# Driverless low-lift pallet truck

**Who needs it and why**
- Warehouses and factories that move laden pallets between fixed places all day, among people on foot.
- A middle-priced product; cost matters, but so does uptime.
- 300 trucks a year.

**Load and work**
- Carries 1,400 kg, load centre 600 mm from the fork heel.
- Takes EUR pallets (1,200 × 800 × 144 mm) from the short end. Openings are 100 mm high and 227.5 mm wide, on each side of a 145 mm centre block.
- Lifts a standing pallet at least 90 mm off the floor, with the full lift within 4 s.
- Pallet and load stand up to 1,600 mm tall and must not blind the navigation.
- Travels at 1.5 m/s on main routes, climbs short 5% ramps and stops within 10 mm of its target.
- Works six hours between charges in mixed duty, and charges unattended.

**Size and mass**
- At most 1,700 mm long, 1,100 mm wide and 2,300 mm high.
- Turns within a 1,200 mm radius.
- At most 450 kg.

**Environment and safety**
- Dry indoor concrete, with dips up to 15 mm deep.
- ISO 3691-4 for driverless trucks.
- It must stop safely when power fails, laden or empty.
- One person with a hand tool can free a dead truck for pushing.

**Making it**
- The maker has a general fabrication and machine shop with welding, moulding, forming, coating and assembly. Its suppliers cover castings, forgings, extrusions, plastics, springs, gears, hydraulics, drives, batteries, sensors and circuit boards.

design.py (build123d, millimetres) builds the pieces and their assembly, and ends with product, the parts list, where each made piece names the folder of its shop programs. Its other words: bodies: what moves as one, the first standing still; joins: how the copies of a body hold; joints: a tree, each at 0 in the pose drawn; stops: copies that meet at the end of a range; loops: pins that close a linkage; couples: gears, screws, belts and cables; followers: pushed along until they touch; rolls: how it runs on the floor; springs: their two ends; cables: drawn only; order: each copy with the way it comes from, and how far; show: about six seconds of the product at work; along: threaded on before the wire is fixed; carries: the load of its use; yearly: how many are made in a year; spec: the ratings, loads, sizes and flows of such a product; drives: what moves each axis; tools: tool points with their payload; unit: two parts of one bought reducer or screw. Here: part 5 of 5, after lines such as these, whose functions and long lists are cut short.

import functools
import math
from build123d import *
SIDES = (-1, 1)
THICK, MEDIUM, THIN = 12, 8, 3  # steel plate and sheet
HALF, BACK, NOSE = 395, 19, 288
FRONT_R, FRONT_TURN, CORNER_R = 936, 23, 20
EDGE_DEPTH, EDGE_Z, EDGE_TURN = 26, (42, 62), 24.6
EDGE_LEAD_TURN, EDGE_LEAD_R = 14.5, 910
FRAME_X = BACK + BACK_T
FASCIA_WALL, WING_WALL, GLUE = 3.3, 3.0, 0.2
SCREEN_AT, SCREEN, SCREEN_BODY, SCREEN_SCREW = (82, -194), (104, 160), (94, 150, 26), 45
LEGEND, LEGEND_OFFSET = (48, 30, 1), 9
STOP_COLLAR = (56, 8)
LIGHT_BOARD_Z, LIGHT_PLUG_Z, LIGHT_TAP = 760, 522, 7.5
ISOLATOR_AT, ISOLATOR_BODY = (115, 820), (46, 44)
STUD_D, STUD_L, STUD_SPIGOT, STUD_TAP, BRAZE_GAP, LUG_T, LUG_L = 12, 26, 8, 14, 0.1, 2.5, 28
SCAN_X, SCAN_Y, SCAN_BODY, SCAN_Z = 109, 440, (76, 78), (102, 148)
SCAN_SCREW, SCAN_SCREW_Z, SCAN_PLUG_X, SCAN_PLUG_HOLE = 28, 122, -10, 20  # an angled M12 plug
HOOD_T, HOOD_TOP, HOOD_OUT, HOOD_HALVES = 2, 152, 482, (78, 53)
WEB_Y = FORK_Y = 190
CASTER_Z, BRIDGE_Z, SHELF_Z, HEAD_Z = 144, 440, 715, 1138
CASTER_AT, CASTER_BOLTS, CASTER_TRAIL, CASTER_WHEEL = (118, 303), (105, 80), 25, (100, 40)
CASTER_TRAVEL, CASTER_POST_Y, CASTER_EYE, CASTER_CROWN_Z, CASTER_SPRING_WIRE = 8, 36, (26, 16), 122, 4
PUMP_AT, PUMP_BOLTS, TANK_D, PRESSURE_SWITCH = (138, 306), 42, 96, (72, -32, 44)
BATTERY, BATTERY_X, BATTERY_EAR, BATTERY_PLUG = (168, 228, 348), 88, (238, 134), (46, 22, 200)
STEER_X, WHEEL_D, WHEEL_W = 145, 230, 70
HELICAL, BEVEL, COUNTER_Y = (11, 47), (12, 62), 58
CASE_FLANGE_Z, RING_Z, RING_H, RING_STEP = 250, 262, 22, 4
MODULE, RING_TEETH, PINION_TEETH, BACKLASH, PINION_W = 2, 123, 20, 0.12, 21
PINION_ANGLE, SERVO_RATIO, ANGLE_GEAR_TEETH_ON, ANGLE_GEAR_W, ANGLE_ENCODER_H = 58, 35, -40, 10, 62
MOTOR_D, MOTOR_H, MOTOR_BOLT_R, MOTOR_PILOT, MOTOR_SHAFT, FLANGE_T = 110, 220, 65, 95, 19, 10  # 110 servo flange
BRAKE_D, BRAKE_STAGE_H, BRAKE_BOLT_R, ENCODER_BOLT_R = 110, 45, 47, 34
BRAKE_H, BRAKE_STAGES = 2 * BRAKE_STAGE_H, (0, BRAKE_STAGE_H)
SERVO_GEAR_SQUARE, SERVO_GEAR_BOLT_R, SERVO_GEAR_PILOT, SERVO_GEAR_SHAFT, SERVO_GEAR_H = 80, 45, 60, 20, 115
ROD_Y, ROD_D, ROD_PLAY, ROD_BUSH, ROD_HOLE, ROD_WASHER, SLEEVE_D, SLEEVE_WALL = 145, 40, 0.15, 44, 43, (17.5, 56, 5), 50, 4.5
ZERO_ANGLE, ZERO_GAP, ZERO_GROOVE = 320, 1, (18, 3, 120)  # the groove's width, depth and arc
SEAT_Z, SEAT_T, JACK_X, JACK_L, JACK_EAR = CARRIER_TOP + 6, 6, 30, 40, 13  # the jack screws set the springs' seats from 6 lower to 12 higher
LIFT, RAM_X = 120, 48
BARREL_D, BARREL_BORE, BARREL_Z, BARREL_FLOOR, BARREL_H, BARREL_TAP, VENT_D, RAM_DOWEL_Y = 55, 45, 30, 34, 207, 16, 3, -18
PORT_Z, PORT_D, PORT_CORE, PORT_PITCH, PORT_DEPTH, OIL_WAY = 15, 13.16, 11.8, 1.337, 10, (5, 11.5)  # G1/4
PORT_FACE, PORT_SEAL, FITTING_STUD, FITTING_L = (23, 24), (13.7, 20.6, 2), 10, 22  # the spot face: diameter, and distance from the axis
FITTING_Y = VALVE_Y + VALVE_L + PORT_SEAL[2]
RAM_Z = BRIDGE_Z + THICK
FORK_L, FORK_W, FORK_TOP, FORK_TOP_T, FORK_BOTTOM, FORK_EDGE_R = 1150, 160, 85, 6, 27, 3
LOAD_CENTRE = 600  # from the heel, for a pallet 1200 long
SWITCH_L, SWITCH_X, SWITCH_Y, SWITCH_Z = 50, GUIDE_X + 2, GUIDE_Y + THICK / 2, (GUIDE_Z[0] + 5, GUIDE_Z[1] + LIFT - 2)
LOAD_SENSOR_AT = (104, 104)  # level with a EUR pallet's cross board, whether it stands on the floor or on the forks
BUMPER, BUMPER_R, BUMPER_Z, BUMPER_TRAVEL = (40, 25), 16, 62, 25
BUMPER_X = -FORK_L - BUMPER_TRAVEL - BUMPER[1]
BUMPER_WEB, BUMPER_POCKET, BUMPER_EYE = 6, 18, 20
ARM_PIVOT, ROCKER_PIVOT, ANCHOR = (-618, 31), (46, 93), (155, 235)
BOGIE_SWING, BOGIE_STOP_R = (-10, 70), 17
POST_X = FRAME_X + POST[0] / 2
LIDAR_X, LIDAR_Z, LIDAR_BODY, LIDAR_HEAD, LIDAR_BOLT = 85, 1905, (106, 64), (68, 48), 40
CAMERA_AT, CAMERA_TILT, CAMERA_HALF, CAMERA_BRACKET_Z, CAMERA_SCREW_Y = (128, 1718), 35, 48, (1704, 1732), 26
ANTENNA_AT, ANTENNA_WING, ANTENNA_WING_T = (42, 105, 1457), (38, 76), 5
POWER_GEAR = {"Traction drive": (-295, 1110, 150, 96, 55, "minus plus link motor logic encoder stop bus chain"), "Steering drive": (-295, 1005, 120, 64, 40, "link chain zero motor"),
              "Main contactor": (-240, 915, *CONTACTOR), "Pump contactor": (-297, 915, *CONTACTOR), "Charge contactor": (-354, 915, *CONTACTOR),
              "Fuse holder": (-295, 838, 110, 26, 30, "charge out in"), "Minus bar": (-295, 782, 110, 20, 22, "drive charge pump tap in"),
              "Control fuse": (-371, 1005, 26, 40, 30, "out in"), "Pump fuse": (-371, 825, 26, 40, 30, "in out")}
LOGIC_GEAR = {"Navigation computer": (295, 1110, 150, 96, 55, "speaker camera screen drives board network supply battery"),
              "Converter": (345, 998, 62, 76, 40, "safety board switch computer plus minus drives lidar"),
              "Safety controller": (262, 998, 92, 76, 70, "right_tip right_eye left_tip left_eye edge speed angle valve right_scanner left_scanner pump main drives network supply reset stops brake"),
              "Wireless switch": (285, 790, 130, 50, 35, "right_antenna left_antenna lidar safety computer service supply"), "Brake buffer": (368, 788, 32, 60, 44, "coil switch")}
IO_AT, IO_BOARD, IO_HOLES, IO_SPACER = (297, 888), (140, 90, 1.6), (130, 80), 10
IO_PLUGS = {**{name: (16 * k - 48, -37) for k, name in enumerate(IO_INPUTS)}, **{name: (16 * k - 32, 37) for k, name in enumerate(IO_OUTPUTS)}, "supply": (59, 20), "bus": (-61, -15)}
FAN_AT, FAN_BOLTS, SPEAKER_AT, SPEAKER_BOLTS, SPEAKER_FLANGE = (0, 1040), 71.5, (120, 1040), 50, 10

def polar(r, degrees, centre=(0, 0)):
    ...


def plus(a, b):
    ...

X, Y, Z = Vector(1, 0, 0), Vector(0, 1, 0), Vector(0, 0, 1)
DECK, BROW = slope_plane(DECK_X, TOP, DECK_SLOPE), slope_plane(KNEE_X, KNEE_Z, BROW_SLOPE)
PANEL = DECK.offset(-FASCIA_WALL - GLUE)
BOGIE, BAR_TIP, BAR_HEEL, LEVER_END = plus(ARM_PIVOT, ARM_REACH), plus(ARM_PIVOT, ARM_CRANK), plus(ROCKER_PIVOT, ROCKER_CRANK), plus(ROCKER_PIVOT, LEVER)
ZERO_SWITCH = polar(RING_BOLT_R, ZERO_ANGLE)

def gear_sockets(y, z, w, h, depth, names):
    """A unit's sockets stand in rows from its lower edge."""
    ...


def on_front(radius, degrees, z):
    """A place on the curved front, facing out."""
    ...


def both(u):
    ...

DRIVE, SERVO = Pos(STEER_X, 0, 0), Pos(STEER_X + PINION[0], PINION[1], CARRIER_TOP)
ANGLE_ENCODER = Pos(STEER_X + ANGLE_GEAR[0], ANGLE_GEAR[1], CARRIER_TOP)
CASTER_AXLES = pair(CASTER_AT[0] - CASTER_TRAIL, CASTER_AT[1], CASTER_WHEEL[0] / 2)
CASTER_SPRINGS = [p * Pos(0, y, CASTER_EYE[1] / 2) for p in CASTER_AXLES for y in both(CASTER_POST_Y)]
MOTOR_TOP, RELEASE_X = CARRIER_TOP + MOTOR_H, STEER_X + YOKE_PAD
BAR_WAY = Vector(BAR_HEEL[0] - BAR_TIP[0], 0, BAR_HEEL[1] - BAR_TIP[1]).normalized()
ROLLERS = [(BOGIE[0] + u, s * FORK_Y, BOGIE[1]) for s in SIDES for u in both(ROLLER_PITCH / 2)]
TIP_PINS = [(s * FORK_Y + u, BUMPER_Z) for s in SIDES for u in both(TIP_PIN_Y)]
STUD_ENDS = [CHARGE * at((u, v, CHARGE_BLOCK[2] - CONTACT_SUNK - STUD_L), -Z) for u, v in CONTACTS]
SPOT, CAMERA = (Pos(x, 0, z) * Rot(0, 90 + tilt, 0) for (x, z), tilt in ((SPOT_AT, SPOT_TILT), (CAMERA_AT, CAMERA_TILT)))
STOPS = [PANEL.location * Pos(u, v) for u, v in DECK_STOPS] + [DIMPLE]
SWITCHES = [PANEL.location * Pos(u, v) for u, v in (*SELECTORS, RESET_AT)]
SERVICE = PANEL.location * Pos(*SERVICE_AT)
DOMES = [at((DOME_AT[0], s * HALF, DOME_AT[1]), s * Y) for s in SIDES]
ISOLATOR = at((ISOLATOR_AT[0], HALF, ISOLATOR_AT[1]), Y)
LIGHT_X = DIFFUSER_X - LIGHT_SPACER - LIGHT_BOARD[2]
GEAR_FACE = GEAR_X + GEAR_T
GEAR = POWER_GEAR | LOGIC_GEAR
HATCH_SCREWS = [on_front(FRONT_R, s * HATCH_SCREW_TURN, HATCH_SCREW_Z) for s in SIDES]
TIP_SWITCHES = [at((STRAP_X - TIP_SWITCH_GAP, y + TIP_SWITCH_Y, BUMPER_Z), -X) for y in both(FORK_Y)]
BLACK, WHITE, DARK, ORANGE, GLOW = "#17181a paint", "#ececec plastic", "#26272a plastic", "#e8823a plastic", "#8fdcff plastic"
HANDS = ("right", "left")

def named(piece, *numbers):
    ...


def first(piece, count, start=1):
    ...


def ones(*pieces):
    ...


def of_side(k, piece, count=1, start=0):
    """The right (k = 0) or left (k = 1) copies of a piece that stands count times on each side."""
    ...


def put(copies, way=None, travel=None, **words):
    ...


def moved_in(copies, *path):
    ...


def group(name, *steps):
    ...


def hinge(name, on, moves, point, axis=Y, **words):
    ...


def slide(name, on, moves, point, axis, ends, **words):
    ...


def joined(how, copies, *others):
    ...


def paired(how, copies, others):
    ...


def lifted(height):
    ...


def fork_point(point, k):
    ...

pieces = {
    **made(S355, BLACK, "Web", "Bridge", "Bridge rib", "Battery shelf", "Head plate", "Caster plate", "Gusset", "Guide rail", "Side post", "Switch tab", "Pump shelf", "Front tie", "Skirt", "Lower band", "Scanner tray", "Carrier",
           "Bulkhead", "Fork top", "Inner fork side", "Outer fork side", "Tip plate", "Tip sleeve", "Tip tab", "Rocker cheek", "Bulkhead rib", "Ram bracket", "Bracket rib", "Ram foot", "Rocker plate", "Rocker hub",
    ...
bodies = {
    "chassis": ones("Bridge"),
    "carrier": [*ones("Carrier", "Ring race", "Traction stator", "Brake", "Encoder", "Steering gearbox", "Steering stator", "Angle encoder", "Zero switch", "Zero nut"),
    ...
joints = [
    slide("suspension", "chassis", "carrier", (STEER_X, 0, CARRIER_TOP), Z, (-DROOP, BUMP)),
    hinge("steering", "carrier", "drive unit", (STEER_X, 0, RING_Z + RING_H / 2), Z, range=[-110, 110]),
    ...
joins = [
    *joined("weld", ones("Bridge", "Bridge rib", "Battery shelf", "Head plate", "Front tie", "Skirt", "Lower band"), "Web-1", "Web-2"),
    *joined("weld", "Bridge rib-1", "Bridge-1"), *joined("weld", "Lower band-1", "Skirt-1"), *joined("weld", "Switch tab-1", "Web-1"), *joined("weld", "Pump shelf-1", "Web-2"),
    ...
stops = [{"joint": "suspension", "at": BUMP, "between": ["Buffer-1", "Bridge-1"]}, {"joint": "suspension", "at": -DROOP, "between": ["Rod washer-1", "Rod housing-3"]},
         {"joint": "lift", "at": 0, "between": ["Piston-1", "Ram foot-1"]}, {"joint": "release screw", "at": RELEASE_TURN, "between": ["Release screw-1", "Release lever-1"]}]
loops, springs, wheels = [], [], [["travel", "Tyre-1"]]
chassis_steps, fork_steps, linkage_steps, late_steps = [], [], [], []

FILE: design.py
for k, (s, hand) in enumerate(zip(SIDES, HANDS)):
    one = lambda piece, start=0: of_side(k, piece, 1, start)[0]
    two = lambda piece, start=0: of_side(k, piece, 2, start)
    out, inward = s * Y, -s * Y
    rollers, inner_rings, outer_rings, shims = two("Load roller"), of_side(k, "Bearing inner ring", 4), of_side(k, "Bearing outer ring", 4), of_side(k, "Shim", 4)
    axle_pins, tip_bushes = of_side(k, "Axle pin", 4), of_side(k, "Tip bush", 4)
    heel_bushes, link_bushes, end_bushes = (two("Eye bush", start) for start in (0, 4, 8))
    outer, inner = (lambda piece: two(piece)[k]), (lambda piece: two(piece)[1 - k])
    bodies |= {
        f"{hand} caster": [one("Caster fork")],
        f"{hand} caster axle": [one("Caster axle"), *two("Caster spring")],
        f"{hand} caster wheel": [one("Caster wheel")],
        f"{hand} rocker": [*two("Rocker plate"), one("Rocker hub"), *two("Pivot bush"), one("Crank pin"), one("Crank pin", 2), one("Pin clip"), one("Pin clip", 2)],
        f"{hand} link": [*two("Link plate"), one("Link boss"), *link_bushes, one("Anchor pin"), one("Pin clip", 6)],
        f"{hand} bar": [one("Push bar"), one("Bar eye"), one("Bar head"), one("Jam nut"), one("Jam nut", 2), *heel_bushes, *end_bushes],
        f"{hand} arm": [one("Arm hub"), *two("Arm plate"), *two("Arm boss"), *two("Pivot bush", 4), one("Head pin"), one("Pin clip", 4), one("Bogie pin"), one("Pin clip", 8)],
        f"{hand} bogie": [*two("Tandem plate"), *two("Roller axle"), *two("Bogie bush"), *two("Bogie stop"), *axle_pins, *inner_rings, *shims],
        f"{hand} tip": [one("Tip bumper"), *two("Tip pin"), *two("Tip screw"), one("Tip strap"), *two("Strap screw"), *two("Tip spring")],
    }
    joints += [
        hinge(f"{hand} swivel", "chassis", f"{hand} caster", (CASTER_AT[0], s * CASTER_AT[1], CASTER_Z - 10), Z),
        slide(f"{hand} caster axle", f"{hand} caster", f"{hand} caster axle", CASTER_AXLES[k].position, Z, (0, CASTER_TRAVEL)),
        hinge(f"{hand} caster wheel", f"{hand} caster axle", f"{hand} caster wheel", CASTER_AXLES[k].position),
        hinge(f"{hand} rocker", "forks", f"{hand} rocker", fork_point(ROCKER_PIVOT, k)),
        hinge(f"{hand} link", f"{hand} rocker", f"{hand} link", fork_point(LEVER_END, k)),
        hinge(f"{hand} bar", f"{hand} rocker", f"{hand} bar", fork_point(BAR_HEEL, k)),
        hinge(f"{hand} arm", "forks", f"{hand} arm", fork_point(ARM_PIVOT, k)),
        hinge(f"{hand} bogie", f"{hand} arm", f"{hand} bogie", fork_point(BOGIE, k), range=list(BOGIE_SWING)),
        slide(f"{hand} tip", "forks", f"{hand} tip", (-FORK_L, s * FORK_Y, BUMPER_Z), X, (0, BUMPER_TRAVEL)),
    ]
    loops += [{"between": [f"{hand} link", "chassis"], "at": fork_point(ANCHOR, k), "axis": list(Y)}, {"between": [f"{hand} bar", f"{hand} arm"], "at": fork_point(BAR_TIP, k), "axis": list(Y)}]
    stops += [{"joint": f"{hand} tip", "at": 0, "between": [one("Tip strap"), two("Tip sleeve")[0]]}, {"joint": f"{hand} tip", "at": BUMPER_TRAVEL, "between": [one("Tip bumper"), one("Tip plate")]}]
    stops += [{"joint": f"{hand} caster axle", "at": at_end, "between": [one("Caster axle"), one("Caster fork")]} for at_end in (0, CASTER_TRAVEL)]
    stops += [{"joint": f"{hand} bogie", "at": at_end, "between": [two("Bogie stop")[0], two("Arm plate")[0]]} for at_end in BOGIE_SWING]
    springs += [{"copy": one("Drive spring"), "from": ["carrier", [STEER_X, s * ROD_Y, SEAT_Z + SEAT_T]], "to": ["chassis", [STEER_X, s * ROD_Y, BRIDGE_Z]]}]
    springs += [{"copy": copy, "from": [f"{hand} tip", [BUMPER_X + BUMPER_WEB, y, z]], "to": ["forks", [-FORK_L, y, z]]} for copy, (y, z) in zip(two("Tip spring"), TIP_PINS[2 * k:])]
    springs += [{"copy": copy, "from": [f"{hand} caster axle", list(p.position)], "to": [f"{hand} caster", [p.position.X, p.position.Y, CASTER_CROWN_Z]]} for copy, p in zip(two("Caster spring"), CASTER_SPRINGS[2 * k:])]
    wheels.append([f"{hand} caster wheel", one("Caster wheel")])
    joins += [
        *joined("weld", [one("Caster plate"), one("Gusset"), one("Guide rail")], one("Web")), *joined("weld", one("Caster plate"), "Skirt-1", one("Gusset")), *joined("weld", one("Scanner tray"), "Lower band-1"),
        *joined("weld", two("Side post"), one("Caster plate"), "Skirt-1"),
        *joined("weld", [one("Inner fork side"), one("Outer fork side")], one("Fork top"), one("Tip plate"), "Bulkhead-1"), *joined("weld", [one("Fork top"), one("Rocker cheek"), one("Bulkhead rib")], "Bulkhead-1"),
        *joined("weld", one("Tip tab"), one("Fork top")), *joined("press", tip_bushes[:2], two("Tip sleeve")[0]), *joined("press", tip_bushes[2:], two("Tip sleeve")[1]),
        *joined("weld", two("Tip sleeve"), one("Tip plate")), *joined("weld", two("Rocker plate"), one("Rocker hub")), *joined("weld", two("Link plate"), one("Link boss")), *joined("weld", two("Arm plate"), one("Arm hub")),
        *paired("weld", two("Arm boss"), two("Arm plate")), *paired("press", 2 * two("Pivot bush", 4), two("Arm boss") + two("Arm plate")),
        *joined("press", two("Pivot bush"), one("Rocker hub")), *joined("press", one("Anchor bush"), one("Web")),
        *joined("press", heel_bushes, one("Bar eye")), *joined("press", link_bushes, one("Link boss")), *joined("press", end_bushes, one("Bar head")),
        *joined("press", one("Arm pin"), one("Outer fork side")), *joined("press", one("Rocker pin"), one("Bulkhead rib")), *joined("press", one("Anchor pin"), outer("Link plate")),
        *paired("press", [one("Crank pin"), one("Crank pin", 2)], [inner("Rocker plate"), outer("Rocker plate")]), *joined("press", [one("Head pin"), one("Bogie pin")], outer("Arm plate")),
        *paired("press", two("Bogie bush") + two("Bogie stop") + axle_pins, 4 * two("Tandem plate")),
    ]
    for j, (roller_copy, core_copy, axle_copy) in enumerate(zip(rollers, two("Roller core"), two("Roller axle"))):
        name, ends = f"{hand} roller {j + 1}", slice(2 * j, 2 * j + 2)
        bodies[name] = [roller_copy, core_copy, *outer_rings[ends]]
        joints.append(hinge(name, f"{hand} bogie", name, ROLLERS[2 * k + j]))
        wheels.append([name, roller_copy])
        joins += joined("press", outer_rings[ends], core_copy) + joined("press", axle_pins[ends], axle_copy)
        linkage_steps.append(group(name, put([roller_copy, core_copy]), *(put([a, b], u * Y, 20) for u, a, b in zip(SIDES, inner_rings[ends], outer_rings[ends])), put(axle_copy, Y, 90),
                                   *(put(shim, u * Y, 15) for u, shim in zip(SIDES, shims[ends]))))
    chassis_steps += [put(one("Guide rail"), out, 40), put(one("Caster plate"), -X, 260), put(one("Gusset"), Z, 200), put(two("Side post"), Z, 60), put(one("Scanner tray"), out, 20)]
    fork_steps += [group(f"{hand} fork", put(one("Fork top")), put([one("Inner fork side"), one("Outer fork side")], -Z, 70), put([one("Tip plate"), one("Tip tab")], -Z, 70), put(two("Tip sleeve"), -X, 95)),
                   put(f"@{hand} fork", -X, 40), put([one("Rocker cheek"), one("Bulkhead rib")], X, 60)]
    linkage_steps += [
        group(f"{hand} bogie", put(two("Tandem plate")[0]), *(put(f"@{hand} roller {j}", Y, 20) for j in (1, 2)), put(two("Tandem plate")[1], Y, 20), put(axle_pins, Z, 42),
              *(put(list(copies), u * Y, 12) for u, *copies in zip(SIDES, two("Bogie bush"), two("Bogie stop")))),
        group(f"{hand} bar", put(one("Push bar")), *(put(copy, way * BAR_WAY, 40) for copy, way in zip((one("Jam nut"), one("Jam nut", 2), one("Bar eye"), one("Bar head")), (1, -1, 1, -1))),
              *(put(list(copies), u * Y, 25) for u, *copies in zip(SIDES, heel_bushes, end_bushes))),
        group(f"{hand} arm", put(one("Arm hub")), *(put(copy, u * Y, 25) for piece, start in (("Arm plate", 0), ("Arm boss", 0), ("Pivot bush", 4)) for u, copy in zip(SIDES, two(piece, start))),
              put(f"@{hand} bogie", Z - X, 110), put(one("Bogie pin"), out, 125), put(one("Pin clip", 8), X, 25), put(f"@{hand} bar", Z, 40), put(one("Head pin"), out, 125), put(one("Pin clip", 4), Z, 25)),
        group(f"{hand} link", put(one("Link boss")), *(put(copy, u * Y, 15) for u, copy in zip(SIDES, two("Link plate"))), *(put(copy, u * Y, 25) for u, copy in zip(SIDES, link_bushes))),
        group(f"{hand} rocker", put(one("Rocker hub")), *(put(copy, u * Y, 20) for u, copy in zip(SIDES, two("Rocker plate"))),
              *(put(copy, u * Y, 25) for u, copy in zip(SIDES, two("Pivot bush"))), put(f"@{hand} link", X, 60), put(one("Crank pin", 2), out, 70), put(one("Pin clip", 2), -Z, 25)),
        put(f"@{hand} arm", -Z, 90), put(one("Arm pin"), out, 170), put(one("Pin washer"), inward, 10), put(one("Pin screw"), inward, 20),
        put(f"@{hand} rocker", X + Z / 4, 70), put(one("Rocker pin"), out, 105), put(one("Pin washer", 2), inward, 10), put(one("Pin screw", 2), inward, 20), put(one("Crank pin"), inward, 70), put(one("Pin clip"), -Z, 45),
        put(tip_bushes[0::2], -X, 15), put(tip_bushes[1::2], X, 15), put(one("Tip sensor"), -X, 55), put(one("Sensor nut", 1), X, 20), put(one("Tip switch"), X, 35), put(one("Switch nut", 2), X, 25),
        group(f"{hand} tip", put(one("Tip bumper")), put(two("Tip pin"), X, 30), put(two("Tip screw"), -X, 20), put(two("Tip spring"), X, 140)),
        put(f"@{hand} tip", -X, 95), put(one("Tip strap"), -Z, 45), put(two("Strap screw"), X, 15), put(one("Cable duct"), out, 15), put(of_side(k, "Duct screw", 4), out, 15),
    ]
    late_steps += [
        put(one("Anchor pin"), out, 50), moved_in(one("Pin clip", 6), -25 * X, 25 * inward, -260 * Z),
        *(group(f"{hand} guide {j}", put(roller_copy), put(shim, inward, 45)) for j, roller_copy, shim in zip((1, 2), two("Guide roller"), two("Guide shim"))),
        *(moved_in(f"@{hand} guide {j}", 45 * out, 10 * X, 130 * out) for j in (1, 2)), put(of_side(k, "Guide screw", 8), out, 25),
        group(f"{hand} scanner", put(one("Scanner hood")), put([one("Scanner"), one("Scanner window")], -Z, 60)), put(f"@{hand} scanner", out, 100), put(two("Scanner screw"), inward, 25),
        put([one("Caster top"), one("Caster fork"), one("Caster axle"), one("Caster wheel"), *two("Caster spring")], -Z, 150), put(of_side(k, "Caster screw", 4), -Z, 150),
    ]

below_deck, below_brow = -DECK.z_dir, -BROW.z_dir
order = [
    put("Web-1"), put("Bridge-1", Y, 20), put("Bridge rib-1", -Z, 20), put(ones("Battery shelf", "Head plate"), Y, 20), put("Web-2", Y, 20), put(ones("Front tie", "Skirt"), X, 260), put("Lower band-1", -Z, 60),
    *chassis_steps, put("Switch tab-1", -Y, 20), put("Pump shelf-1", Y, 20),
    put(first("Post dowel", 2) + ones("Ram dowel") + first("Eye bolt", 2), Z, 25), *(put(of_side(k, "Anchor bush"), s * Y, 15) for k, s in enumerate(SIDES)),
    put(first("Plate grommet", 3), Z, 16),
    group("gland", put("Ram gland-1"), put("Wiper-1", Z, 15)), group("piston", put("Piston-1"), put("Piston seal-1", -Z, 15), put("Guide strip-1", in_place="wound")),
    group("ram", put("Ram foot-1"), put("Ram barrel-1", Z, 10), put("@piston", Z, 180), put("@gland", Z, 70), put("Port washer-1", Y, 10), put("Burst valve-1", Y, 15),
          put("Port washer-2", Y, 10), put("Hose fitting-1", Y, 15)),
    moved_in("@ram", 10 * Z, -70 * X), put("Ram screw-1", -Z, 30), put("Ball seat-1", Z, 10), put("Thrust washer-1", Z, 10),
    *(group(f"housing {k}", put(named("Rod housing", k)), put(named("Rod bush", k), Z, 15)) for k in range(1, 5)), *(put(f"@housing {k}", Z, 20) for k in range(1, 5)),
    put(first("Housing washer", 8), Z, 10), put(first("Housing screw", 8), Z, 30),
    group("drive",
          put("Carrier-1"), put(first("Guide rod", 2), Z, 30), put(first("Foot screw", 2), -Z, 40), put(first("Jack screw", 4), -Z, 25), put(first("Jack nut", 4), -Z, 30),
          put(first("Race dowel", 2), Z, 25), put(ones("Ring race", "Ring gear"), -Z, 30), put(first("Race screw", 8), Z, 35),
          put(ones("Traction stator", "Traction rotor"), Z, 50), put(first("Motor screw", 4), Z, 240), put(ones("Brake", "Brake yoke") + first("Brake disc", 2), Z, 115), put(first("Brake screw", 3), Z, 105),
          put("Release lever-1", X, 20), put(first("Yoke screw", 2) + ones("Release screw"), X, 25),
          put("Encoder-1", Z, 25), put(first("Encoder screw", 2), Z, 45), put(ones("Gear case", "Gear input", "Gear countershaft", "Gear output"), -Z, 40), put(first("Ring screw", 6), -Z, 35),
          put(ones("Wheel hub", "Tyre"), -Y, 160), put(first("Wheel screw", 5), -Y, 50),
          group("steering gear", put(ones("Steering gearbox", "Steering output", "Steering input")), put("Pinion-1", -Z, 25), put("Pinion washer-1", -Z, 10), put("Pinion screw-1", -Z, 15)),
          put("@steering gear", Z, 60), put(first("Gearbox screw", 4), Z, 130), put(ones("Steering stator", "Steering rotor"), Z, 40), put(first("Servo screw", 4), Z, 20),
          put(ones("Angle encoder", "Angle gear"), Z, 50), put(first("Angle screw", 4), Z, 75), put("Zero switch-1", Z, 20), put("Zero nut-1", Z, 40),
          put(first("Rod sleeve", 2), Z, 460), put(first("Buffer", 2), Z, 330), put(first("Spring seat", 2), Z, 460), put(first("Drive spring", 2), Z, 460)),
    put("@drive", -Z, 760), put(first("Rod washer", 2), Z, 10), put(first("Rod screw", 2), Z, 30),
    group("forks", put("Bulkhead-1"), *fork_steps, put("Ram bracket-1", X, 20), put(first("Bracket rib", 2), X, 70), *linkage_steps, put("Load sensor-1", X, 20), put("Sensor nut-1", X, 35)),
    put("@forks", -X, 220), *(moved_in(copy, 70 * Z, 260 * X) for copy in ones("Piston washer", "Wave washer", "Piston screw")), *late_steps, put(first("Lift switch", 2), X, 35), put(first("Switch nut", 2), X, 28), put("Safety edge-1", X, 100),
    moved_in("Power pack-1", (0, 0, 130), (0, 120, 0)), moved_in(first("Pack screw", 4), -150 * Z, 200 * Y),
    put("Power plate-1", -Y, 30), put(first("Plate screw", 3), -Y, 15), put("Logic plate-1", Y, 30), put(first("Plate screw", 3, 4), Y, 15),
    put(ones(*GEAR) + first("Board spacer", 4), X, 30), put(first("Gear screw", 2 * len(GEAR)), X, 70), put("IO board-1", X, 30), put(first("Board screw", 4), X, 10),
    moved_in("Back sheet-1", -4 * X, 720 * Z, -60 * X), put(first("Back screw", 6), -X, 15), put(ones("Fan", "Speaker"), X, 260), put(first("Fan screw", 8), -X, 15),
    *(group(f"contact {k}", put(bar), put(named("Contact stud", k), Y, 10)) for k, bar in enumerate(first("Power contact", 2) + first("Pilot contact", 2), 1)),
    group("charger", put("Charge block-1"), *(put(f"@contact {k}", -Y, 35) for k in range(1, 5)), put(first("Contact screw", 8), Y, 20)),
    group("right side", put("Right side-1"), put(first("Clinch nut", 4), X, 10), put("@charger", -Y, 20), put(first("Block screw", 2), Y, 20), put(first("Cable lug", 2), Y, 10), put(first("Lug screw", 4), Y, 15),
          put("Dome lamp-1", -Y, 25), put("Ring nut-9", Y, 25)),
    group("left side", put("Left side-1"), put(first("Clinch nut", 4, 5), X, 10), put("Dome lamp-2", Y, 25), put("Ring nut-10", -Y, 25),
          put("Isolator-1", -Y, 25), put("Ring nut-11", Y, 25), put("Rating plate-1", Y, 10)),
    put("@right side", -Y, 60), put("@left side", Y, 60), put(first("Side screw", 8), -X, 10), put(first("Flange screw", 4), -X, 35), put(first("Lip screw", 4), X, 15),
    put("Battery-1", X, 180), put(first("Battery screw", 2), Z, 20),
    group("post",
          put("Post-1"), put("Post foot-1", -Z, 20), put("Post cap-1", Z, 20), put("Antenna wing-1", -Y, 20), put("Antenna wing-2", Y, 20), put(first("Antenna", 2), Z, 20), put(first("Antenna nut", 2), -Z, 15),
          put("Lidar guard-1", Z, 20), put(first("Levelling stud", 3), Z, 15), *(moved_in(named("Levelling nut", k + 1), (0, 0, up), (way, 0, 0)) for layer, up in ((0, 70), (3, 28)) for k, way in zip(range(layer, layer + 3), (-70, -70, 40))),
          group("lidar", put("Levelling plate-1"), put(ones("Lidar", "Lidar window", "Lidar lid"), Z, 20), put(first("Lidar screw", 4), -Z, 15)),
          moved_in("@lidar", (0, 0, 28), (170, 0, 0)), *(moved_in(named("Levelling nut", k), (0, 0, 14), (way, 0, 0)) for k, way in zip((7, 8, 9), (-70, -70, 40))),
          put("Lamp grommet-1", X, 12), put("Antenna grommet-1", -Y, 10), put("Antenna grommet-2", Y, 10),
          put("Spot bracket-1", -Z, 20), put(first("Spot bracket screw", 2), -Z, 15), put(ones("Spot lamp") + first("Spot lens", 2), X, 70), put("Spot screw-1", -Y, 15), put("Spot screw-2", Y, 15),
          put("Camera bracket-1", X, 20), put(first("Camera bracket screw", 2), X, 10), put("Camera grommet-1", X, 12), put("Depth camera-1", X, 50), put("Camera screw-1", -Y, 12), put("Camera screw-2", Y, 12)),
    moved_in("@post", (0, 0, 15), (200, 0, 0)), put(first("Post screw", 4), Z, 30),
    group("panel",
          put("Control panel-1"), put(first("Clinch nut", 4, 9), -Z, 10), put("Screen-1", DECK.z_dir, 30), put("Screen clamp-1", below_deck, 30), put(first("Screen screw", 2), below_deck, 12), put(first("Stop collar", 2) + first("Legend plate", 4), DECK.z_dir, 10),
          put(first("Stop button", 2) + first("Selector", 3) + ones("Reset button", "Service socket"), DECK.z_dir, 55), put(named("Ring nut", 1, 2, 4, 5, 6, 7, 8), below_deck, 50)),
    group("lights", put("Light board-1"), put(first("Light spacer", 4), X, 10), put(ones("Strip diffuser", "Round diffuser"), X, 10), put(first("Light screw", 4), -X, 15)),
    group("front cover",
          put("Fascia-1"), put("@panel", below_deck, 60), put("Stop collar-3", BROW.z_dir, 15), put("Stop button-3", BROW.z_dir, 55), put("Ring nut-3", below_brow, 50),
          put(ones("Right wing", "Left wing"), -X, 120), put("@lights", -X, 30)),
    put("@front cover", X, 260), *(put(copy, Plane(p).z_dir, 15) for copy, p in zip(first("Cover screw", 2), HATCH_SCREWS)),
    group("hatch", put("Hatch-1"), *(put(copy, -Plane(p).z_dir, 10) for copy, p in zip(first("Magnet", 2), HATCH_SCREWS))), put("@hatch", X, 20),
    put(first("Top strip", 2), Z, 15), put(first("Strip screw", 4), Z, 10),
]

# Wiring
# A cable with several cores is drawn as one, and the plugs at its ends and its ties are left out

BEND = 3.5  # a cable's bend radius over its diameter
RED, BLUE, GREY, YELLOW, SHEATH = "red plastic", "blue plastic", "grey plastic", "yellow plastic", "black rubber"


def leaves(point, way, body="chassis"):
    """A cable's end: its body, its place and the way out."""
    return body, Vector(point), Vector(way).normalized()


def behind(place, depth, aside=0, body="chassis"):
    return leaves((place * Pos(0, aside, -depth)).position, -Plane(place).z_dir, body)


def socket(unit, name):
    return leaves((GEAR_FACE + GEAR[unit][4], *gear_sockets(*GEAR[unit])[name]), X)


def header(name):
    return leaves((GEAR_FACE + IO_SPACER + IO_BOARD[2], *plus(IO_AT, IO_PLUGS[name])), X)


def on_motor(d, z, degrees=-60):
    return leaves((*polar(d / 2, degrees, (STEER_X, 0)), z), polar(1, degrees), "carrier")


def cable(d, finish, start, way, end):
    """way lists the corners. A word sets coordinates, and a bare letter takes the end's; out and in measure straight from the ends.
    At | the cable hangs free, from the start's body to the end's."""
    body, turns = start[0], [(start[0], start[1])]
    for word in way.split():
        if word == "|":
            body = end[0]
        elif word.startswith(("out", "in")):
            _, point, out = start if word[0] == "o" else end
            turns.append((body, point + out * float(word.lstrip("outin"))))
        else:
            point = list(turns[-1][1])
            for part in word.split(","):
                k = "xyz".index(part[0])
                point[k] = float(part[1:] or tuple(end[1])[k])
            turns.append((body, Vector(point)))
    turns.append(end[:2])
    through = [start]
    for (_, a), (body, b), (_, c) in zip(turns, turns[1:], turns[2:]):
        u, v = (b - a).normalized(), (c - b).normalized()
        half, r = math.radians(u.get_angle(v)) / 2, BEND * d
        if half > 0.01:
            through += [(body, b - u * r * math.tan(half), u), (body, b + (v - u).normalized() * r * (1 / math.cos(half) - 1), (u + v).normalized()), (body, b + v * r * math.tan(half), v)]
    through.append((end[0], end[1], -end[2]))
    return {"d": d, "finish": finish, "through": [[body, [round(u, 2) for u in point], [round(u, 3) for u in out]] for body, point, out in through]}


TRACTION, STEERING, MAIN, PUMP, CHARGER, FUSE, MINUS, CONTROL_FUSE, PUMP_FUSE = (functools.partial(socket, unit) for unit in POWER_GEAR)
COMPUTER, CONVERTER, SAFETY, NETWORK, BUFFER = (functools.partial(socket, unit) for unit in LOGIC_GEAR)
BATTERY_POLES = [leaves((BATTERY_X + BATTERY_PLUG[0] + u, -BATTERY[1] / 2 - BATTERY_PLUG[1], SHELF_Z + THICK + BATTERY_PLUG[2]), -Y) for u in both(11)]
PUMP_POLES = [leaves((PUMP_AT[0], PUMP_AT[1] + u, BRIDGE_Z + MEDIUM + 204), Z) for u in both(18)]
BATTERY_SIGNALS = [leaves(point + Z * up, -Y) for up in both(16) for _, point, _ in BATTERY_POLES]
LUGS = [leaves((p * Pos(LUG_L, 0, 5)).position, X) for p in STUD_ENDS[:2]]
PILOTS = [leaves(p.position + Y * 6, Y) for p in STUD_ENDS[2:]]
STOP_STEM, SWITCH_STEM = 50 - STOP_COLLAR[1], 44 - LEGEND[2]
TIP_SENSORS = [leaves((26 - FORK_L, s * FORK_Y, BUMPER_Z), X, "forks") for s in SIDES]
TIP_SWITCH_LEADS = [leaves(p.position - X * SWITCH_L, -X, "forks") for p in TIP_SWITCHES]
SCANNER_PLUGS = [leaves((SCAN_X + SCAN_PLUG_X, s * (HALF + HOOD_T), SCAN_SCREW_Z), -s * Y) for s in SIDES]
ANTENNA_PLUGS = [leaves((ANTENNA_AT[0], s * ANTENNA_AT[1], ANTENNA_AT[2] - 14), -Z) for s in SIDES]

# Rails
#   51.2 V, 125 A: battery, fuse, isolator, then the main contactor, which pre-charges the drives, on 25 mm2; all returns meet on the minus bar.
#     Behind the main contactor: traction drive (35 A, 100 A peak), steering drive (10 A, 30 A peak, on the traction drive's fused link),
#     and through its own 30 A fuse the pump contactor (25 A, 60 A at the start).
#     The charging contacts (46 A) reach the fuse through the charge contactor. The pilots carry no voltage of the truck's: the battery's management
#     closes the contactor only while the charger's own coded 24 V signal stands on them, so metal laid across the contacts finds them dead.
#   24 V, 12 A: the converter, tapped ahead of the main contactor through the 10 A control fuse, feeds computer, network switch, safety controller, IO board,
#     lidar, and the logic of both drives. The brake has no supply but the safety controller's outputs.
#   3.3 V, 0.1 A: the IO board's own regulator.
# Drivers and inputs
#   Traction motor and its encoder: traction drive. Steering motor with its encoder, and the zero switch: steering drive.
#   Pump motor: pump contactor. Lowering valve (0.75 A) and the coils of main and pump contactor: the safety controller's outputs.
#   Brake: each coil (24 V, 1 A) on a two-pole output of the safety controller, which reads the armature switches and allows no travel while the hand release is set.
#   Light strip, dome lamps, spot lamp and fan: the IO board's low-side switches. Lift switches, load sensor and selectors: its inputs.
#   Stop buttons (two channels in series), reset, scanners, safety edge, tip switches and tip sensors, the traction encoder's second output and the
#     angle encoder: safety controller. It picks the scanners' fields by speed and steering angle, and checks the encoder against its inertial sensor, so that a skid is no stop.
#   Screen, depth camera and speaker: computer. Lidar, antennas and service socket: network switch. CAN joins computer, battery, drives and IO board.
# Travel, with the forks 15 up at least: 1.5 m/s and ramps of 1.2 m/s2 with the body ahead. Forks first, the load hides the way and braking leaves 3 kN on the tyre,
#   so the safety controller allows 0.3 m/s (0.2 into a pallet), and the ramp of 0.7 m/s2 asks a friction of 0.33 and takes 65 mm.
# A stop, of category 1: pump contactor and lowering valve drop at once, and the traction drive runs down its ramp. When the truck stands, or as soon as it leaves
#   the ramp, the safety controller itself takes away torque, main contactor and both brake coils.
# The brake suits itself to the load, also when all power fails. Laden, both stages fall in at once: 14 N m are 2690 N at the tyre, 1.4 m/s2, and hold on 15 %.
#   Under 280 kg the ram's pressure switch lays the brake buffer across the second coil, which follows 0.8 s later: 5 N m give 1.3 to 2.3 m/s2, and the empty truck tips at 3.
cables = [
    # 51.2 V
    cable(8, RED, BATTERY_POLES[0], "y-205 z x180 y-315 x120 y", FUSE("in")),
    cable(8, BLUE, BATTERY_POLES[1], "y x205 z", MINUS("in")),
    cable(8, RED, behind(ISOLATOR, ISOLATOR_BODY[1], 10), "y220 z945 y160 x30 y-165 x100 y z", FUSE("out")),
    cable(8, RED, behind(ISOLATOR, ISOLATOR_BODY[1], -10), "y240 z955 y160 x30 y-165 x140 y-310 z y", MAIN("in")),
    cable(8, RED, MAIN("out"), "x150 y z", TRACTION("plus")),
    cable(8, BLUE, MINUS("drive"), "x130 y-275 z1010 y z", TRACTION("minus")),
    cable(7, SHEATH, TRACTION("link"), "x120 z930 y-270 z y", STEERING("link")),
    cable(8, RED, MAIN("tap"), "x130 z975 x190 z x120 y", PUMP_FUSE("in")),
    cable(7, RED, PUMP_FUSE("out"), "x125 y-340,z845 y z", PUMP("in")),
    cable(7, RED, PUMP_POLES[0], "z895 y175 x80 y-155 x170 y z845 x120 z", PUMP("out")),
    cable(7, BLUE, PUMP_POLES[1], "z965 y160 x30 y-170 x110 y z", MINUS("pump")),
    cable(8, RED, LUGS[1], "x160 z815 y-300 z y", CHARGER("in")),
    cable(8, RED, CHARGER("out"), "x140 z825 y-275 z765 y z", FUSE("charge")),
    cable(8, BLUE, LUGS[0], "x160 y x85 z", MINUS("charge")),
    cable(8, RED, MAIN("feed"), "x125 z1110 y z", CONTROL_FUSE("in")),
    cable(4, RED, CONTROL_FUSE("out"), "x105 y-335 z1105 y315 z1025 y z", CONVERTER("plus")),
    cable(4, BLUE, MINUS("tap"), "x70 z880 x115 y-175 x75 y175 x105 y z", CONVERTER("minus")),
    # Charging interlock
    cable(3, RED, PILOTS[0], "y-265 z735 y-210 x100 z890 y-165 z x", BATTERY_SIGNALS[0]),
    cable(3, BLUE, PILOTS[1], "y-200 x105 z890 y-170 x z", BATTERY_SIGNALS[1]),
    cable(4, SHEATH, BATTERY_SIGNALS[2], "y-175 x160 y z", CHARGER("coil")),
    cable(4, GREY, BATTERY_SIGNALS[3], "y-160 z1100 x190 y320 x110 y z", COMPUTER("battery")),
    # Motors, across the sprung carrier's stroke
    cable(12, ORANGE, on_motor(MOTOR_D, MOTOR_TOP - 14), "out45 | y z", TRACTION("motor")),
    cable(5, YELLOW, on_motor(BRAKE_D, MOTOR_TOP + BRAKE_STAGES[0] + 22, 60), "out20 | y225 z700 y300 z x122 y", SAFETY("brake")),
    cable(5, YELLOW, on_motor(BRAKE_D, MOTOR_TOP + BRAKE_STAGES[1] + 18, 60), "out20 | y210 x100 z y", BUFFER("coil")),
    cable(6, GREY, on_motor(58, MOTOR_TOP + BRAKE_H + 22), "out30 | y-250,z605 x110 y-320 z1015 y z", TRACTION("encoder")),
    cable(6, YELLOW, on_motor(58, MOTOR_TOP + BRAKE_H + 22, 60), "out75 | y240 x125 z945 y180 z y", SAFETY("speed")),
    cable(8, ORANGE, leaves(SERVO.position + Z * (SERVO_GEAR_H + 122), Z, "carrier"), "z635 | x205,y-150 y-215 x105 z925 y-155 z y", STEERING("motor")),
    cable(4, GREY, leaves((*plus((STEER_X, 0), ZERO_SWITCH), RING_Z + RING_H + ZERO_GAP + SWITCH_L), Z, "carrier"), "z512 | x211,y-220 z x115 y", STEERING("zero")),
    cable(5, YELLOW, leaves(ANGLE_ENCODER.position + Z * ANGLE_ENCODER_H, Z, "carrier"), "z488 | x208,y-220 x160 x185,y-165 z650 y210 x165,y z", SAFETY("angle")),
    # 24 V and data
    cable(5, SHEATH, CONVERTER("computer"), "x120 y380 z y", COMPUTER("supply")),
    cable(4, SHEATH, CONVERTER("safety"), "x90 z940 y355 z x120 y", SAFETY("supply")),
    cable(4, SHEATH, CONVERTER("switch"), "x100 z920 y300 z y", NETWORK("supply")),
    cable(5, SHEATH, CONVERTER("board"), "x110 y310 z y", header("supply")),
    cable(4, SHEATH, CONVERTER("drives"), "x95 z1065 y235 x135 z1155 y z", TRACTION("logic")),
    cable(5, GREY, COMPUTER("network"), "x135 z1015 x95 y380 z915 y z", NETWORK("computer")),
    cable(5, GREY, SAFETY("network"), "x145 y230 z y", NETWORK("safety")),
    cable(4, GREY, COMPUTER("board"), "x110 z y", header("bus")),
    cable(4, GREY, COMPUTER("drives"), "x110 z1105 y z", TRACTION("bus")),
    cable(5, GREY, TRACTION("chain"), "x140 z1025 y x100 z", STEERING("chain")),
    cable(6, GREY, behind(PANEL.location * Pos(SCREEN_AT[0] + 30, SCREEN_AT[1] + 60), SCREEN_BODY[2]), "out22 z1170 y z", COMPUTER("screen")),
    cable(5, GREY, behind(SERVICE, SWITCH_STEM + LEGEND[2]), "out20 x90 y385 z835 y z", NETWORK("service")),
    cable(3, SHEATH, leaves((FRAME_X + 34, *SPEAKER_AT), X), "x85 z x120 y", COMPUTER("speaker")),
    # Down the post
    cable(6, GREY, leaves((POST_X - 8, 0, LIDAR_Z), -Z), "z1130 x135 y160 z885 y z", NETWORK("lidar")),
    cable(4, SHEATH, leaves((POST_X - 6, 8, LIDAR_Z), -Z), "z1100 x105 y310 z y", CONVERTER("lidar")),
    cable(4, SHEATH, behind(SPOT, 22), "out10 x50 z1150 y-30 z1095 y175 x100 y z", header("spot")),
    cable(5, SHEATH, leaves((CAMERA_AT[0] - 14.5, 0, CAMERA_AT[1]), -X), "x58 z1165 y35 z1130 x125 y160 z y", COMPUTER("camera")),
    cable(3, SHEATH, ANTENNA_PLUGS[0], "z1428 y-30 z1130 y180 z875 x105 y z", NETWORK("right_antenna")),
    cable(3, SHEATH, ANTENNA_PLUGS[1], "z1428 y30 z1150 x65 z890 y180 x110 y215 z y", NETWORK("left_antenna")),
    # Stop circuit
    cable(5, YELLOW, behind(STOPS[0], STOP_STEM), "out24 z1165 x193 z1106 in24", behind(STOPS[2], STOP_STEM, -5)),
    cable(5, YELLOW, behind(STOPS[2], STOP_STEM, 5), "out24 y313 z1180 x64 in24", behind(STOPS[1], STOP_STEM, -5)),
    cable(5, YELLOW, behind(STOPS[1], STOP_STEM, 5), "out24 z1180 y x135 z", SAFETY("stops")),
    cable(4, YELLOW, behind(SWITCHES[3], SWITCH_STEM), "out20 y280 x135 z y", SAFETY("reset")),
    cable(5, YELLOW, SCANNER_PLUGS[0], "y-368 z200 y-205 z655 x175 y215 z y", SAFETY("right_scanner")),

    cable(5, YELLOW, SCANNER_PLUGS[1], "y368 z320 y330 x145 y385 z y", SAFETY("left_scanner")),
    cable(4, YELLOW, behind(on_front(FRONT_R + GLUE, EDGE_LEAD_TURN, sum(EDGE_Z) / 2), 0), "out26 z190 y270 z655 x130 y z", SAFETY("edge")),
    cable(5, YELLOW, SAFETY("drives"), "x130 z1110 x185 y x115 z", TRACTION("stop")),
    cable(4, YELLOW, SAFETY("main"), "x135 y170 x80 z y-170 x145 y", MAIN("coil")),
    cable(4, YELLOW, SAFETY("pump"), "x120 y175 x70 y-175 x110 y-235 z975 y z", PUMP("coil")),
    cable(4, YELLOW, leaves((PUMP_AT[0] + 26, PUMP_AT[1] - 80, BRIDGE_Z + MEDIUM + 43), Z), "z540 y z", SAFETY("valve")),
    cable(4, YELLOW, leaves(Vector(*PUMP_AT, BRIDGE_Z + MEDIUM) + PRESSURE_SWITCH, Z), "z650 x100 y z", BUFFER("switch")),
    # From the forks: under the ducts, up the bulkhead, and in a bow that folds as they rise
    cable(3, YELLOW, TIP_SWITCH_LEADS[0], "x-1125 z41 x-1060 x-1030,z50.7 x-997 y-272.7 x19.5 z300 | x60,y-300,z450 z480 x120 y-140 z655 y200 x95 z x120 y", SAFETY("right_tip")),
    cable(3, YELLOW, TIP_SWITCH_LEADS[1], "x-1125 z41 x-1060 x-1030,z50.7 x-997 y272.7 x19.5 z300 | x60,y300,z450 z645 x125 z945 y z", SAFETY("left_tip")),
    cable(3, YELLOW, TIP_SENSORS[0], "x-1110 x-1080,z52 x-1030 x-1018,z54.3 x-1003 y-272.7 x16 z300 | x50,y-295,z450 z600 x170 y-150 z655 y220 z930 x130 y z", SAFETY("right_eye")),
    cable(3, YELLOW, TIP_SENSORS[1], "x-1110 x-1080,z52 x-1030 x-1018,z54.3 x-1003 y272.7 x16 z300 | x50,y295,z450 z645 x130 y335 z y", SAFETY("left_eye")),
    cable(3, SHEATH, leaves((41, *LOAD_SENSOR_AT), X, "forks"), "x52 z135 x16.5 z180 y264 z300 | x45,y275,z450 z760 y310 x75 z y", header("load")),
    # The IO board's other leads
    cable(4, SHEATH, leaves((SWITCH_X + SWITCH_L, -SWITCH_Y, SWITCH_Z[0]), X), "x205 z655 y x125 z", header("low")),
    cable(4, SHEATH, leaves((SWITCH_X + SWITCH_L, -SWITCH_Y, SWITCH_Z[1]), X), "x175 y-205 z885 y-175 x70 y170 x100 y z", header("high")),
    cable(3, SHEATH, behind(SWITCHES[0], SWITCH_STEM), "out16 x90 y200 z920 y x60 z", header("selector_1")),
    cable(3, SHEATH, behind(SWITCHES[1], SWITCH_STEM), "out16 y210 x60 z920 y z", header("selector_2")),
    cable(3, SHEATH, behind(SWITCHES[2], SWITCH_STEM), "out16 y305 z y", header("selector_3")),
    cable(4, SHEATH, leaves((LIGHT_X, 0, LIGHT_PLUG_Z), -X), "x245 y65 x170 y205 x95 z y", header("light")),
    cable(3, SHEATH, leaves((FRAME_X + 18, FAN_AT[0] + 40, FAN_AT[1]), Y), "y90 z y175 x100 y", header("fan")),
    cable(3, SHEATH, behind(DOMES[0], 20), "y-300 x90 y205 z955 y z", header("right_dome")),
    cable(3, SHEATH, behind(DOMES[1], 20), "y360 z1215 y385 z y", header("left_dome")),
    cable(12, SHEATH, leaves((PUMP_AT[0] - 14, PUMP_AT[1] - 68, BRIDGE_Z + MEDIUM + 38), -Y), "y172 in30", leaves((RAM_X, FITTING_Y + FITTING_L, RAM_Z + PORT_Z), Y)),
]

product = {
    "name": "Driverless low-lift pallet truck",
    "yearly": 300,
    "pieces": pieces,
    "bodies": bodies,
    "joins": joins,
    "joints": joints,
    "stops": stops,
    "loops": loops,
    "springs": springs,
    "followers": [{"joint": "brake release", "between": ["Release screw-1", "Traction stator-1"], "toward": -1}],
    "couples": [
        {"follows": "countershaft", "drive": "travel", "ratio": BEVEL[1] / BEVEL[0], "between": ["Gear countershaft-1", "Gear output-1"], "unit": True},
        {"follows": "traction rotor", "drive": "countershaft", "ratio": -HELICAL[1] / HELICAL[0], "between": ["Gear input-1", "Gear countershaft-1"], "unit": True},
        {"follows": "pinion", "drive": "steering", "ratio": -RING_TEETH / PINION_TEETH, "between": ["Pinion-1", "Ring gear-1"]},
        {"follows": "angle gear", "drive": "steering", "ratio": -RING_TEETH / PINION_TEETH, "between": ["Angle gear-1", "Ring gear-1"]},
        {"follows": "steering rotor", "drive": "pinion", "ratio": SERVO_RATIO, "between": ["Steering input-1", "Steering output-1"], "unit": True},
    ],
    # Travel: 5.4 N m x 22 x 0.96. Steering: 1.27 N m x 215 x 0.88. Lift: 12.5 MPa on the 45 piston, 14 at the relief valve, 3.3 l/min up and down.
    "drives": [
        {"joint": "travel", "by": ["Traction stator-1", "Traction rotor-1"], "rated": 115, "peak": 290, "speed": 750, "brake": True, "with": "steering"},
        {"joint": "steering", "by": ["Steering stator-1", "Steering rotor-1"], "rated": 240, "peak": 480, "speed": 84},
        {"joint": "lift", "by": ["Ram barrel-1", "Piston-1"], "rated": 19800, "peak": 22200, "speed": 35, "brake": True},  # no brake, but the check valve holds the load
    ],
    "tools": [{"on": "Fork top-1", "at": [-LOAD_CENTRE, 0, FORK_TOP], "payload_kg": 1400}],  # midway between the forks, which share the load
    "carries": [{"on": first("Fork top", 2), "newtons": 13730}],
    "rolls": {"along": list(X), "wheels": wheels, "driven_by": "travel"},
    "cables": cables,
    "order": order,
    "show": [
        {"move": {"travel": -400}, "seconds": 1.5},
        *(lifted(height) for height in (40, 70, 100, LIFT)),
        {"light": True, "seconds": 0.3},
        {"move": {"travel": 100}, "seconds": 1.5},
        {"move": {"steering": 90}, "seconds": 0.8},
        {"move": {"steering": 0}, "seconds": 0.8},
        *(lifted(height) for height in (100, 70, 40, 0)),
    ],
    "spec": {"grams": 405000, "size": [1517, 2 * HOOD_OUT, 2021], "volts": 51.2, "run_hours": 6,
             "flows": [{"of": "oil", "bar": 160, "in": [RAM_X, FITTING_Y + FITTING_L - 4, RAM_Z + PORT_Z], "out": [RAM_X, -15, RAM_Z + BARREL_FLOOR + 1]}]},
}
